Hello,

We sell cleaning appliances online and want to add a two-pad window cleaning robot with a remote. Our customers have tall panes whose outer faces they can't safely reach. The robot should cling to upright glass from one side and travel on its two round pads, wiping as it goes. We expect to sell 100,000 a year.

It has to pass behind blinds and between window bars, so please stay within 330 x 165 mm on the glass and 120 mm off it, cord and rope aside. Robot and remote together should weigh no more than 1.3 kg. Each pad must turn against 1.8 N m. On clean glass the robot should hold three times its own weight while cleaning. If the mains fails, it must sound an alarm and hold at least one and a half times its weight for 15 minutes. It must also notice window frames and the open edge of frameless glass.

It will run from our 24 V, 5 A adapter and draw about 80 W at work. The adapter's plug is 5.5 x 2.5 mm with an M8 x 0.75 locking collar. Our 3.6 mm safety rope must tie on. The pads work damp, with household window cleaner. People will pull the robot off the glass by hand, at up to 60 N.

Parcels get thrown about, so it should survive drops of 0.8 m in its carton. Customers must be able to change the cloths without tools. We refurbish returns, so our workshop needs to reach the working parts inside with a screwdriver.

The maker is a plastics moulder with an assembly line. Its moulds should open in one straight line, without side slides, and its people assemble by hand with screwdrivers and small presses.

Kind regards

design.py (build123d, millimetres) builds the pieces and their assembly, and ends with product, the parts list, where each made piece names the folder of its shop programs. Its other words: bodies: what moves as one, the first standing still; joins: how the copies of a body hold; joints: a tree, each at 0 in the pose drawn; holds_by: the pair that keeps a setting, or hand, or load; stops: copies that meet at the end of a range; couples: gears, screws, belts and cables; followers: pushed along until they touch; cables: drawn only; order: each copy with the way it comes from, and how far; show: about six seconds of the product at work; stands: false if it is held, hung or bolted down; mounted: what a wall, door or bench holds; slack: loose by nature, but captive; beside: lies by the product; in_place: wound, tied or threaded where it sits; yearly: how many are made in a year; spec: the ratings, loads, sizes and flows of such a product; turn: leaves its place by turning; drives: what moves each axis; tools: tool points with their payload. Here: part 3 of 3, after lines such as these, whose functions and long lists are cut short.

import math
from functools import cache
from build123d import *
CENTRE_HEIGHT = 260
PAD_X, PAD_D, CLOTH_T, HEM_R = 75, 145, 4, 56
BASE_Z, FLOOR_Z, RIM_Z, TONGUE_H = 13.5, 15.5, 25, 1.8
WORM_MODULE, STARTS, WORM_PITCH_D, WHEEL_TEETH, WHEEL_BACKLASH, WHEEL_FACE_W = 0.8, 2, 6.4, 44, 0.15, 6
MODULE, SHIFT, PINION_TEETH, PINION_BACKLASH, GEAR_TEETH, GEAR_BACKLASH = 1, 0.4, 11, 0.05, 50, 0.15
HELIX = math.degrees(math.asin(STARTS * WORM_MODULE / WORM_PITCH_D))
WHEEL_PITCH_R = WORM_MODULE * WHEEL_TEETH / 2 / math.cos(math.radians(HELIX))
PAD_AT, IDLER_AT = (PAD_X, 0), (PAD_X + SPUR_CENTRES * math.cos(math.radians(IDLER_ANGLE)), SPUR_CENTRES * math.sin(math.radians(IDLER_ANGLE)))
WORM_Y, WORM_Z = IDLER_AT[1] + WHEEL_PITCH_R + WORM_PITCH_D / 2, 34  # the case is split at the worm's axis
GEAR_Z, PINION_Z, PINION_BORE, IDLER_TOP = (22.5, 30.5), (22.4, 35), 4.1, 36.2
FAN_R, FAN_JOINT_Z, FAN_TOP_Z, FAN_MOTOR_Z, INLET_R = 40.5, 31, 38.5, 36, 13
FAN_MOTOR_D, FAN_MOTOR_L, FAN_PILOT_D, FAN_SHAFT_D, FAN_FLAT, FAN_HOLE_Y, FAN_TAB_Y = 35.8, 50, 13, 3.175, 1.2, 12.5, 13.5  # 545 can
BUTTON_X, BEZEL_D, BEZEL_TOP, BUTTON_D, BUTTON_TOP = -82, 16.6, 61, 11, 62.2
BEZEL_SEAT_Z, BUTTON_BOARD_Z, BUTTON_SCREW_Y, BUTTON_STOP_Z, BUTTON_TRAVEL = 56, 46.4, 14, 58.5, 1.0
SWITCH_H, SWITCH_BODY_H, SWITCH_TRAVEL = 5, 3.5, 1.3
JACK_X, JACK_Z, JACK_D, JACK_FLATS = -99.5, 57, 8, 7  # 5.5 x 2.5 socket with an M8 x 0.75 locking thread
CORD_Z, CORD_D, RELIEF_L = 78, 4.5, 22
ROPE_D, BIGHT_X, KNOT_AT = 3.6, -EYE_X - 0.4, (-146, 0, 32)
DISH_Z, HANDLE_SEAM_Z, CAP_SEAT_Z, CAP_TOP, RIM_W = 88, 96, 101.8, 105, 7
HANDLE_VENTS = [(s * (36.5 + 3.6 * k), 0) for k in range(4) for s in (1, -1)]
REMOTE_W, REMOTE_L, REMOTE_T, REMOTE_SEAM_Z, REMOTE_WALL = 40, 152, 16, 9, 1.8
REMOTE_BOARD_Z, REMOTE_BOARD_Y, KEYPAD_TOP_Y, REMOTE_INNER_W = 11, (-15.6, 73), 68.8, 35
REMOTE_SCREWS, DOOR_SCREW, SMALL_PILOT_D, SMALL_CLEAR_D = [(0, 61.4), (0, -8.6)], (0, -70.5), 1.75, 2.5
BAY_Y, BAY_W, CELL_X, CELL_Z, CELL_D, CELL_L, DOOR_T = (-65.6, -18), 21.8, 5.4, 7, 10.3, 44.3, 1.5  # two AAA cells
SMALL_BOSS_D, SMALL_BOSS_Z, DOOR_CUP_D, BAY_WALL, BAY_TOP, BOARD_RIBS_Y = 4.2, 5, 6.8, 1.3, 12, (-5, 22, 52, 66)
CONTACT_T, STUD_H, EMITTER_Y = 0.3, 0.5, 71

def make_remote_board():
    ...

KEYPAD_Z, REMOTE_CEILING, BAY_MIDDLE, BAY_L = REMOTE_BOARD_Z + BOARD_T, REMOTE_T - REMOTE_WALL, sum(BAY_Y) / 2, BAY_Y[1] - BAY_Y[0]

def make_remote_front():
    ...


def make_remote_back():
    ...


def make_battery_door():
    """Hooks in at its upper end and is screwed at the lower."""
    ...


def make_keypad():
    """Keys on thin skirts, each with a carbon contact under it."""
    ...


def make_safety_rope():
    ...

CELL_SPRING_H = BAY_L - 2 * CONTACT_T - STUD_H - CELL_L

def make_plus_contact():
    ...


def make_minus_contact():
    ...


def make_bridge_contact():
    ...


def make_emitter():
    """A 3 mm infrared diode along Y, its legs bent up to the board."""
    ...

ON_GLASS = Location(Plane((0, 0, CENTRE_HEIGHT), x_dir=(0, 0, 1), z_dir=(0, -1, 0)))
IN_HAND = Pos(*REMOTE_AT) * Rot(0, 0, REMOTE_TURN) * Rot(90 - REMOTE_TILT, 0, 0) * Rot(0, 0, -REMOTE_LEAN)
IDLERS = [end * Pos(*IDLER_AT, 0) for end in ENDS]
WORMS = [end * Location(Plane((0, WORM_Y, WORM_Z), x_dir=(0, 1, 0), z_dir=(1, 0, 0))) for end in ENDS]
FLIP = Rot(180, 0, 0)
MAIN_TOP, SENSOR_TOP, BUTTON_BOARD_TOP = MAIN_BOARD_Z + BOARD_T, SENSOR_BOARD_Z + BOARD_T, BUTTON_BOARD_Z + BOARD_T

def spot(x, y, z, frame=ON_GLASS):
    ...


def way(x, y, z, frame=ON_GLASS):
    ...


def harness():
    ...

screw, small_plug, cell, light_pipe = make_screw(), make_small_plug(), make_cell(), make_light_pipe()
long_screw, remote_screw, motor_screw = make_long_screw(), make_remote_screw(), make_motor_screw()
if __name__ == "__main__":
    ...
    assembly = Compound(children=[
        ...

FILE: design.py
        ON_GLASS * make_safety_rope(),  # Safety rope-1
        IN_HAND * make_remote_front(),  # Remote front-1
        IN_HAND * make_keypad(),  # Keypad-1
        IN_HAND * Pos(0, 0, REMOTE_BOARD_Z) * make_remote_board(),  # Remote board-1
        IN_HAND * Pos(0, EMITTER_Y, REMOTE_SEAM_Z) * make_emitter(),  # Emitter-1
        IN_HAND * make_remote_back(),  # Remote back-1
        IN_HAND * Pos(-CELL_X, BAY_Y[1], 0) * Rot(0, 0, 180) * make_plus_contact(),  # Plus contact-1
        IN_HAND * Pos(CELL_X, BAY_Y[1], 0) * Rot(0, 0, 180) * make_minus_contact(),  # Minus contact-1
        IN_HAND * Pos(0, BAY_Y[0], 0) * make_bridge_contact(),  # Bridge contact-1
        *[IN_HAND * Pos(s * CELL_X, BAY_MIDDLE + s * (BAY_L / 2 - CONTACT_T - CELL_SPRING_H), CELL_Z) * Rot(s * 90, 0, 0) * cell for s in (1, -1)],  # Cell
        IN_HAND * make_battery_door(),  # Battery door-1
        *[IN_HAND * Pos(x, y, SMALL_BOSS_Z - z) * FLIP * remote_screw for (x, y), z in zip(REMOTE_SCREWS + [DOOR_SCREW], (1.6, 1.6, 2.8))],  # Remote screw
    ])


def made(folder, material, finish, **more):
    return {"folder": folder, "material": material, "finish": finish, **more}


def bought(name, finish, material, grams, **more):
    return {"bought": name, "finish": finish, "material": material, "grams": grams, **more}


def numbers(name, count):
    return [f"{name}-{k + 1}" for k in range(count)]


def put(names, coming, travel, **more):
    return {"put": [names] if isinstance(names, str) else names, "from": coming, "travel": travel, **more}


def pad_copies(n):
    return [f"{name}-{n}" for name in ("Spindle", "Main bearing inner", "Top bearing inner", "Wheel", "Washer", "Wheel screw", "Cleaning ring", "Cloth")]


def worm_copies(n):
    return [f"{name}-{n}" for name in ("Worm", "Drive rotor", "Worm bearing inner", "Clip")]


def drive_steps(n, side):
    """A gear train is built and greased in its upturned lid, which then meets the deck cover."""
    tip = way(side, 0, 0)
    return [{"group": f"drive {n}", "steps": [
        {"put": [f"Gear lid-{n}"]}, put([f"Top bearing outer-{n}", f"Top bearing inner-{n}"], IN, 10), put(f"Idler pin-{n}", IN, 10),
        {"group": f"motor {n}", "steps": [{"put": [f"Drive motor-{n}", f"Drive rotor-{n}"]}, put(f"Worm-{n}", tip, 12), put([f"Worm bearing outer-{n}", f"Worm bearing inner-{n}"], tip, 10), put(f"Clip-{n}", way(0, -side, 0), 8)]},
        put(f"@motor {n}", IN, 35),
        {"group": f"idler {n}", "steps": [{"put": [f"Pinion-{n}"]}, put(f"Worm wheel-{n}", OUT, 8)]},
        put(f"@idler {n}", IN, 22, lead=round(2 * math.pi * WHEEL_PITCH_R / math.tan(math.radians(HELIX))), at=spot(0, 0, WORM_Z, IDLERS[n - 1])),
        put(f"Spindle-{n}", IN, 24)]}, put(f"@drive {n}", OUT, 35)]


def pad_steps(n):
    return [{"group": f"pad {n}", "steps": [{"put": [f"Cleaning ring-{n}"]}, {"put": [f"Cloth-{n}"], "in_place": "opened"}]}, put(f"@pad {n}", IN, 15)]


OUT, IN, DOWN = way(0, 0, 1), way(0, 0, -1), way(-1, 0, 0)
SWING, PAD_TORQUE = 20, 1.8  # degrees of the body to each side at a step; Nm
KEY_SIDE, BACK_SIDE = way(0, 0, 1, IN_HAND), way(0, 0, -1, IN_HAND)
WHITE, BLACK, NATURAL = "#f1f3f6 plastic", "#17181a plastic", "#ece6d4 plastic"
SCREWS = {"Deck screw": 10, "Lid screw": 10, "Fan screw": 4, "Board screw": 5, "Button screw": 2, "Cap screw": 4, "Neck screw": 4, "Shell screw": 6}
DRIVE_MOTOR, FAN_MOTOR_NAME = "brushed DC motor 385, 24 V 1.4 A, 32 mNm at 7000 rpm, knurled shaft", "brushed DC motor 545, 22 V 3.6 A, 20 mNm at 28000 rpm, shaft with flat and clip groove"
SWITCH, DC_PLUG = "long-travel tactile switch 6x6x5 with return spring, makes at 0.6 of its 1.3 mm, 5 N, 24 V 50 mA", "right-angle locking DC plug 5.5x2.5, 7 A, on the cord of a 24 V 120 W adapter"
PLUGS = ["Inlet plug-1", "Battery plug-1", "Fan plug-1", *numbers("Small plug", 3), "Sensor plug-1"]
CONTACTS = ["Plus contact-1", "Minus contact-1", "Bridge contact-1"]
REMOTE = ["Remote back-1", "Remote front-1", "Keypad-1", "Remote board-1", "Emitter-1", "Battery door-1", *CONTACTS, *numbers("Cell", 2), *numbers("Remote screw", 3)]
thread = lambda male, d, pitch, x, z0, z1: {"male": male, "d": d, "pitch": pitch, "from": [x, 0, z0], "to": [x, 0, z1]}

product = {
    "name": "Two-pad window cleaning robot with remote",
    "yearly": 100000,
    "pieces": {
        "Top shell": made("top_shell", "ABS", WHITE),
        "Handle neck": made("handle_neck", "ABS", WHITE),
        "Handle rim": made("handle_rim", "ABS", "chrome"),
        "Handle cap": made("handle_cap", "ABS", WHITE),
        "Window": made("window", "PC", "#1b1c21 plastic"),  # passes infrared
        "Light pipe": made("light_pipe", "acrylic", "#f6f6f2 plastic"),
        "Label": made("label", "PET", "#232426 plastic"),
        "Bezel": made("bezel", "ABS", BLACK),
        "Button": made("button", "ABS", WHITE),
        "Base": made("base", "ABS", BLACK),
        "Deck cover": made("deck_cover", "ABS", BLACK),
        "Gear lid": made("gear_lid", "ABS", BLACK),
        "Gasket": made("gasket", "foam", "dark grey foam"),
        "Fan housing": made("fan_housing", "ABS", BLACK),
        "Impeller": made("impeller", "PA6-GF30", "dark grey plastic"),
        "Impeller shroud": made("impeller_shroud", "PA6-GF30", "dark grey plastic"),
        "Worm": made("worm", "brass C360", "brass"),
        "Worm wheel": made("worm_wheel", "acetal (POM)", WHITE),
        "Pinion": made("pinion", "brass C360", "brass"),
        "Spindle": made("spindle", "PA6-GF30", NATURAL),
        "Air seal": made("air_seal", "silicone", "grey rubber"),
        "Wheel": made("wheel", "ABS", BLACK),
        "Cleaning ring": made("cleaning_ring", "ABS", BLACK),
        "Cloth": made("cloth", "fabric", "#7d8488 fabric"),
        "Battery tape": made("battery_tape", "foam", "white foam"),
        "Main board": made("main_board", "FR4", "green"),
        "Sensor board": made("sensor_board", "FR4", "green"),
        "Button board": made("button_board", "FR4", "green"),
        "Remote board": made("remote_board", "FR4", "green"),
        "Remote front": made("remote_front", "ABS", BLACK),
        "Remote back": made("remote_back", "ABS", BLACK),
        "Battery door": made("battery_door", "ABS", BLACK),
        "Keypad": made("keypad", "silicone", "#262628 rubber"),
        **{f"{name} bearing {ring}": {"bought": f"BEARING {size}"} for name, size in (("Top", 688), ("Worm", 683)) for ring in ("outer", "inner")},
        **{f"Main bearing {ring}": bought("sealed stainless ball bearing S6801-2RS, 12 x 21 x 5", "steel", "stainless steel 420", grams) for ring, grams in (("outer", 4.2), ("inner", 1.8))},  # its lower seal faces the damp air
        "Idler pin": {"bought": "ISO2338 4x22"},
        **{f"{name} screw": {"bought": "TAPPING 2.9x13"} for name in ("Fan", "Neck", "Shell", "Wheel")},
        **{f"{name} screw": {"bought": "TAPPING 2.9x9.5"} for name in ("Deck", "Lid", "Board", "Button", "Cap")},
        "Remote screw": {"bought": "TAPPING 2.2x9.5"},
        "Motor screw": {"bought": "ISO7045 M3x5"},  # bought with a thread-locking patch, which its name leaves out
        "Washer": {"bought": "ISO7089 M3"},
        "Clip": {"bought": "DIN6799 1.9"},
        "Fan clip": {"bought": "DIN6799 2.3"},
        "Jack nut": {"bought": "ISO4035 M8x0.75"},
        "Cell": {"bought": "CELL AAA"},
        "Drive motor": bought(DRIVE_MOTOR, "zinc steel", "steel", 44),
        "Drive rotor": bought(DRIVE_MOTOR, "steel", "steel", 26),
        "Fan motor": bought(FAN_MOTOR_NAME, "zinc steel", "steel", 98, threads=[thread(False, 3, 0.5, x, 0, -5) for x in (FAN_HOLE_Y, -FAN_HOLE_Y)]),
        "Fan rotor": bought(FAN_MOTOR_NAME, "steel", "steel", 58),
        "Battery": bought("lithium-ion battery pack 4S 14.8 V 500 mAh 10 C with protection circuit, cell balancing and thermistor", "#0d55c8 plastic", "PVC", 80),
        "Inlet plug": bought("JST VH connector, 2 poles, 10 A", NATURAL, "PA6", 1.2),
        "Battery plug": bought("JST XH connector, 3 poles, 3 A", NATURAL, "PA6", 0.7),
        "Fan plug": bought("JST VH connector, 3 poles, 10 A", NATURAL, "PA6", 1.6),  # its empty middle pole keeps it out of the inlet
        "Small plug": bought("JST PH connector, 2 poles, 2 A", NATURAL, "PA6", 0.3),
        "Sensor plug": bought("JST PH connector, 4 poles, 2 A", NATURAL, "PA6", 0.5),
        "Upright plug": bought("JST PH top-entry connector, 4 poles, 2 A", NATURAL, "PA6", 0.5),
        "Pressure sensor": bought("pressure sensor XGZP6859D, 0 to -10 kPa, 3.3 V", BLACK, "PPS-GF40", 0.4),
        "Hose": bought("silicone hose 2.5 x 4", "white rubber", "silicone", 0.5),
        "Switch": bought(SWITCH, BLACK, "PA6", 0.2),
        "Switch plunger": bought(SWITCH, BLACK, "PA6", 0.05),
        "Jack": bought("locking DC panel jack 5.5x2.5 with two flats, 24 V 7 A", "nickel", "brass", 4, threads=[thread(True, JACK_D, 0.75, 0, 0, -8), thread(True, JACK_D, 0.75, 0, 1, 5)]),
        "Plug": bought(DC_PLUG, "#1c1d20 plastic", "PVC", 6),
        "Plug collar": bought(DC_PLUG, "nickel", "brass", 2.5, threads=[thread(False, JACK_D, 0.75, 0, 1, 6)]),
        "Safety rope": bought("braided polyester safety rope 3.6 mm x 4 m, 150 kgf", "#34363a fabric", "PET", 2.6),
        "Emitter": bought("infrared LED 3 mm, 940 nm, 1.3 V 50 mA", "clear", "epoxy", 0.15),
        **{f"{name} contact": bought(f"AAA battery {name.lower()} contact clip", "nickel", "spring steel", grams, flexible=True) for name, grams in (("Plus", 0.3), ("Minus", 0.4), ("Bridge", 0.9))},
    },
    "bodies": {
        "lower pad": pad_copies(2),
        "body": ["Base-1", "Gasket-1", "Deck cover-1", "Fan housing-1", "Fan motor-1", "Main board-1", *PLUGS, "Sensor board-1", "Upright plug-1", "Pressure sensor-1", "Hose-1", "Battery tape-1", "Battery-1",
                 "Top shell-1", *numbers("Light pipe", 3), "Window-1", "Label-1", "Bezel-1", "Button board-1", "Switch-1", "Jack-1", "Jack nut-1", "Plug-1", "Plug collar-1",
                 "Handle neck-1", "Handle rim-1", "Handle cap-1", *(copy for name, count in SCREWS.items() for copy in numbers(name, count)),
                 *(copy for name in ("Main bearing outer", "Top bearing outer", "Worm bearing outer", "Drive motor", "Gear lid", "Idler pin", "Air seal", "Motor screw") for copy in numbers(name, 2))],
        "upper pad": pad_copies(1),
        "upper idler": ["Pinion-1", "Worm wheel-1"],
        "lower idler": ["Pinion-2", "Worm wheel-2"],
        "upper worm": worm_copies(1),
        "lower worm": worm_copies(2),
        "fan": ["Impeller-1", "Impeller shroud-1", "Fan rotor-1", "Fan clip-1"],
        "button": ["Button-1"],
        "plunger": ["Switch plunger-1"],
        "rope": ["Safety rope-1"],
    },
    "joins": [
        *([f"{a}-{n}", b if b.endswith("-1") else f"{b}-{n}", how] for n in (1, 2) for a, b, how in (
            ("Main bearing outer", "Deck cover-1", "press"), ("Top bearing outer", "Gear lid", "press"), ("Idler pin", "Gear lid", "press"), ("Worm wheel", "Pinion", "press"),
            ("Worm", "Drive rotor", "press"), ("Clip", "Worm", "snap"), ("Air seal", "Base-1", "press"), ("Cleaning ring", "Wheel", "snap"))),
        ["Gasket-1", "Base-1", "glue"],
        ["Impeller-1", "Fan rotor-1", "press"], ["Fan clip-1", "Fan rotor-1", "snap"], ["Impeller shroud-1", "Impeller-1", "weld"],
        ["Hose-1", "Deck cover-1", "press"], ["Hose-1", "Pressure sensor-1", "press"],
        ["Window-1", "Top shell-1", "glue"], ["Label-1", "Top shell-1", "glue"], ["Battery tape-1", "Base-1", "glue"], ["Battery-1", "Battery tape-1", "glue"],
        *([plug, "Main board-1", "solder"] for plug in PLUGS),
        ["Upright plug-1", "Sensor board-1", "solder"], ["Pressure sensor-1", "Sensor board-1", "solder"], ["Switch-1", "Button board-1", "solder"], ["Emitter-1", "Remote board-1", "solder"],
        *([contact, "Remote back-1", "clamp"] for contact in CONTACTS),
    ],
    "joints": [
        {"name": "lower pad", "type": "hinge", "on": "lower pad", "moves": "body", "at": spot(-PAD_X, 0, FLOOR_Z + 2.5), "axis": OUT},
        {"name": "upper pad", "type": "hinge", "on": "body", "moves": "upper pad", "at": spot(PAD_X, 0, FLOOR_Z + 2.5), "axis": OUT},
        {"name": "fan", "type": "hinge", "on": "body", "moves": "fan", "at": spot(0, 0, FAN_MOTOR_Z), "axis": OUT},
        *({"name": f"{name} idler", "type": "hinge", "on": "body", "moves": f"{name} idler", "at": spot(0, 0, sum(PINION_Z) / 2, idler), "axis": OUT} for name, idler in zip(("upper", "lower"), IDLERS)),
        *({"name": f"{name} worm", "type": "hinge", "on": "body", "moves": f"{name} worm", "at": spot(0, 0, IDLER_AT[0], worm), "axis": way(0, 0, 1, worm)} for name, worm in zip(("upper", "lower"), WORMS)),
        {"name": "button", "type": "slide", "on": "body", "moves": "button", "at": spot(BUTTON_X, 0, BUTTON_STOP_Z), "axis": IN, "range": [0, BUTTON_TRAVEL], "holds_by": "hand"},
        {"name": "plunger", "type": "slide", "on": "body", "moves": "plunger", "at": spot(BUTTON_X, 0, BUTTON_BOARD_TOP + SWITCH_BODY_H), "axis": IN, "range": [0, SWITCH_TRAVEL]},
        {"name": "rope", "type": "hinge", "on": "body", "moves": "rope", "at": spot(BIGHT_X, 0, KNOT_AT[2]), "axis": OUT, "slack": True},
    ],
    "stops": [{"joint": "button", "at": 0, "between": ["Button-1", "Bezel-1"]}, {"joint": "button", "at": BUTTON_TRAVEL, "between": ["Button-1", "Switch-1"]}],
    "followers": [{"joint": "plunger", "between": ["Switch plunger-1", "Button-1"], "toward": -1}],  # the switch's own spring brings the button back
    "couples": [{"follows": "upper idler", "drive": "upper pad", "ratio": -GEAR_TEETH / PINION_TEETH, "between": ["Pinion-1", "Spindle-1"]},
                {"follows": "lower idler", "drive": "lower pad", "ratio": GEAR_TEETH / PINION_TEETH, "between": ["Pinion-2", "Spindle-2"]},
                {"follows": "upper worm", "drive": "upper idler", "ratio": WHEEL_TEETH / STARTS, "between": ["Worm-1", "Worm wheel-1"]},
                {"follows": "lower worm", "drive": "lower idler", "ratio": WHEEL_TEETH / STARTS, "between": ["Worm-2", "Worm wheel-2"]}],
    # Pads: 32 mNm x 100 x 0.72 (greased worm 0.76, spur stage 0.95) = 2.3 Nm at 70 rpm; the bridges' limit of 1.5 A gives 2.4 Nm.
    #   Scrubbing takes 0.46 x 42.5 N x 57.5 mm = 1.12 Nm and the seal 0.07; swinging the body takes 0.84 Nm. On grippy glass (0.8) it is 2.0 Nm, and the controller eases the fan.
    #   At 1.8 Nm the worm wheel's teeth carry 23 N (15 MPa) and the output gear's 72 N (26 MPa). At rest both pads stick, and the motors are shorted.
    # Fan: 15 mNm at 24700 rpm gives 3900 Pa and presses with 85 N; with the inlet shut, 30000 rpm gives 5600 Pa.
    #   On the battery it is held at 17600 rpm: 2000 Pa, friction of twice the weight, 20 W, 22 minutes.
    "drives": [{"joint": "lower pad", "by": ["Drive motor-2", "Drive rotor-2"], "rated": 2.3, "peak": 2.4, "speed": 420},
               {"joint": "upper pad", "by": ["Drive motor-1", "Drive rotor-1"], "rated": 2.3, "peak": 2.4, "speed": 420},
               {"joint": "fan", "by": ["Fan motor-1", "Fan rotor-1"], "rated": 0.02, "peak": 0.03, "speed": 168000}],
    "tools": [{"on": "Cloth-1", "at": spot(PAD_X, 0, 0), "payload_kg": 0.02}],  # the water in a damp cloth; the lower pad works alike
    # Rails: 24 V 5 A from the adapter (plug, jack, J1, fuse F1) for the bridges and the charger, and through Q4 for the fan; 14.8 V 500 mAh from the battery (J2, fuse F2, latch Q6, D2)
    #   for fan and alarm alone, 1.4 A; 5 V 0.3 A and 3.3 V 0.1 A from the main board's regulators; 3 V from the remote's two cells.
    #   At work the fan takes 52 W, the scrubbing pad 19 W and the foot 8 W; all three at their ratings would take 146 W: the controller then eases the fan, and the charger waits.
    # Fan motor: transistor Q1 with its shunt, which chops 24 V down to 19 at work and 22 at most, J3, red and black pair up through the collar; 2.8 A at work, 3.6 A rated, 5.1 A peak.
    # Upper and lower drive motors: H-bridges U2 and U3, J4 and J5, red and black pairs; 1.4 A rated, 1.5 A peak. The controller reads all three shunts:
    #   they tell it of frames and jams, and it holds their sum to the adapter's 5 A.
    # Gyro and pressure sensor: I2C on J7, four white wires; the hose brings the duct's vacuum. Button: J6, two white wires; it closes the battery's latch, and held down it has it opened.
    # Infrared receiver, lamps and buzzer sit on the main board. There are no brakes or encoders. The remote's stop key halts the pads and leaves the fan running.
    "cables": [*harness(), {"d": CORD_D, "finish": "#15171c rubber", "through": [["body", spot(JACK_X - RELIEF_L, 0, CORD_Z), DOWN], ["rope", spot(CORD_D - CENTRE_HEIGHT, 0, CORD_Z), DOWN]]}],
    "order": [
        {"put": ["Base-1"]},
        put("Gasket-1", OUT, 35),
        {"group": "deck", "steps": [{"put": ["Deck cover-1"]}, *(put([f"Main bearing outer-{n}", f"Main bearing inner-{n}"], OUT, 30) for n in (1, 2)),
                                    *drive_steps(1, 1), *drive_steps(2, -1), put(numbers("Lid screw", 10), OUT, 30)]},
        put("@deck", OUT, 40), put(numbers("Deck screw", 10), IN, 20),
        {"group": "fan", "steps": [{"put": ["Fan housing-1"]}, put(["Fan motor-1", "Fan rotor-1"], OUT, 30), put(numbers("Motor screw", 2), IN, 15),
                                   {"group": "impeller", "steps": [{"put": ["Impeller-1"]}, put("Impeller shroud-1", IN, 10)]}, put("@impeller", IN, 15),
                                   {"put": ["Fan clip-1"], "path": [way(-6, 0, 0), way(0, 0, -10)]}]},
        put("@fan", OUT, 35), put(numbers("Fan screw", 4), OUT, 30),
        {"group": "sensor board", "steps": [{"put": ["Sensor board-1"]}, put(["Upright plug-1", "Pressure sensor-1"], OUT, 10)]}, put("@sensor board", OUT, 30),
        put(numbers("Board screw", 5)[3:], OUT, 35),
        {"group": "main board", "steps": [{"put": ["Main board-1"]}, put(PLUGS, OUT, 10)]}, put("@main board", OUT, 20), put(numbers("Board screw", 3), OUT, 25),
        put("Hose-1", OUT, 35), put("Battery tape-1", OUT, 35), put("Battery-1", OUT, 35),
        {"group": "top", "steps": [
            {"put": ["Top shell-1"]}, put(numbers("Light pipe", 3), OUT, 15), put(["Window-1", "Label-1"], OUT, 10),
            put("Jack-1", OUT, 25), put("Jack nut-1", IN, 35), put("Bezel-1", IN, 40), put("Button-1", IN, 40),
            {"group": "button board", "steps": [{"put": ["Button board-1"]}, put(["Switch-1", "Switch plunger-1"], OUT, 10)]}, put("@button board", IN, 35), put(numbers("Button screw", 2), IN, 35),
            {"group": "handle", "steps": [{"put": ["Handle neck-1"]}, put("Handle rim-1", OUT, 10), put("Handle cap-1", OUT, 15), put(numbers("Cap screw", 4), IN, 45)]},
            put("@handle", OUT, 10), put(numbers("Neck screw", 4), IN, 45)]},
        put("@top", OUT, 80), put(numbers("Shell screw", 6), IN, 35),
        put(numbers("Air seal", 2), IN, 10), put(numbers("Wheel", 2), IN, 12), put(numbers("Washer", 2), IN, 10), put(numbers("Wheel screw", 2), IN, 15),
        *pad_steps(1), *pad_steps(2),
        {"put": ["Safety rope-1"], "in_place": "tied"}, put(["Plug-1", "Plug collar-1"], OUT, 15),
        {"group": "remote", "steps": [
            {"put": ["Remote front-1"]}, put("Keypad-1", BACK_SIDE, 15),
            {"group": "remote board", "steps": [{"put": ["Remote board-1"]}, put("Emitter-1", BACK_SIDE, 8)]}, put("@remote board", BACK_SIDE, 12),
            {"group": "remote back", "steps": [{"put": ["Remote back-1"]}, put(CONTACTS, KEY_SIDE, 12)]}, put("@remote back", BACK_SIDE, 12),
            put(numbers("Remote screw", 2), BACK_SIDE, 15), put(numbers("Cell", 2), BACK_SIDE, 15),
            {"put": ["Battery door-1"], "turn": {"at": spot(0, BAY_Y[1], REMOTE_WALL, IN_HAND), "axis": way(1, 0, 0, IN_HAND), "angle": 5}, "path": [way(0, -2.4, -0.2, IN_HAND), way(0, 0, -10, IN_HAND)]},
            put("Remote screw-3", BACK_SIDE, 15)]},
        put("@remote", KEY_SIDE, 40),
    ],
    "show": [
        {"move": {"button": BUTTON_TRAVEL}, "seconds": 0.3}, {"move": {"button": 0, "fan": 1440}, "light": True, "seconds": 0.7},
        {"move": {"lower pad": -SWING, "rope": SWING, "upper pad": 420, "fan": 4320}, "seconds": 1},
        {"move": {"lower pad": SWING, "rope": -SWING, "upper pad": -210, "fan": 8640}, "seconds": 1.5},
        {"move": {"lower pad": -SWING, "rope": SWING, "upper pad": 420, "fan": 12960}, "seconds": 1.5},
        {"move": {"lower pad": 0, "rope": 0, "upper pad": 0, "fan": 15840}, "seconds": 1},
    ],
    "stands": False,
    "mounted": numbers("Cloth", 2),  # they are not fixed: suction presses them on the glass, where they turn and slide
    "beside": REMOTE,
    "spec": {
        "grams": 1090,
        "volts": 24, "watts": 80,
        "loads": [{"joint": "upper pad", "newton_metres": PAD_TORQUE}, {"on": "Handle neck-1", "newtons": 60, "way": OUT}],
        "flows": [{"of": "air", "bar": 0.056, "in": spot(PAD_X + 17, 9, CLOTH_T + 2), "out": spot(*HANDLE_VENTS[0], DISH_Z + 1), "bore": 1.5}],
    },
}
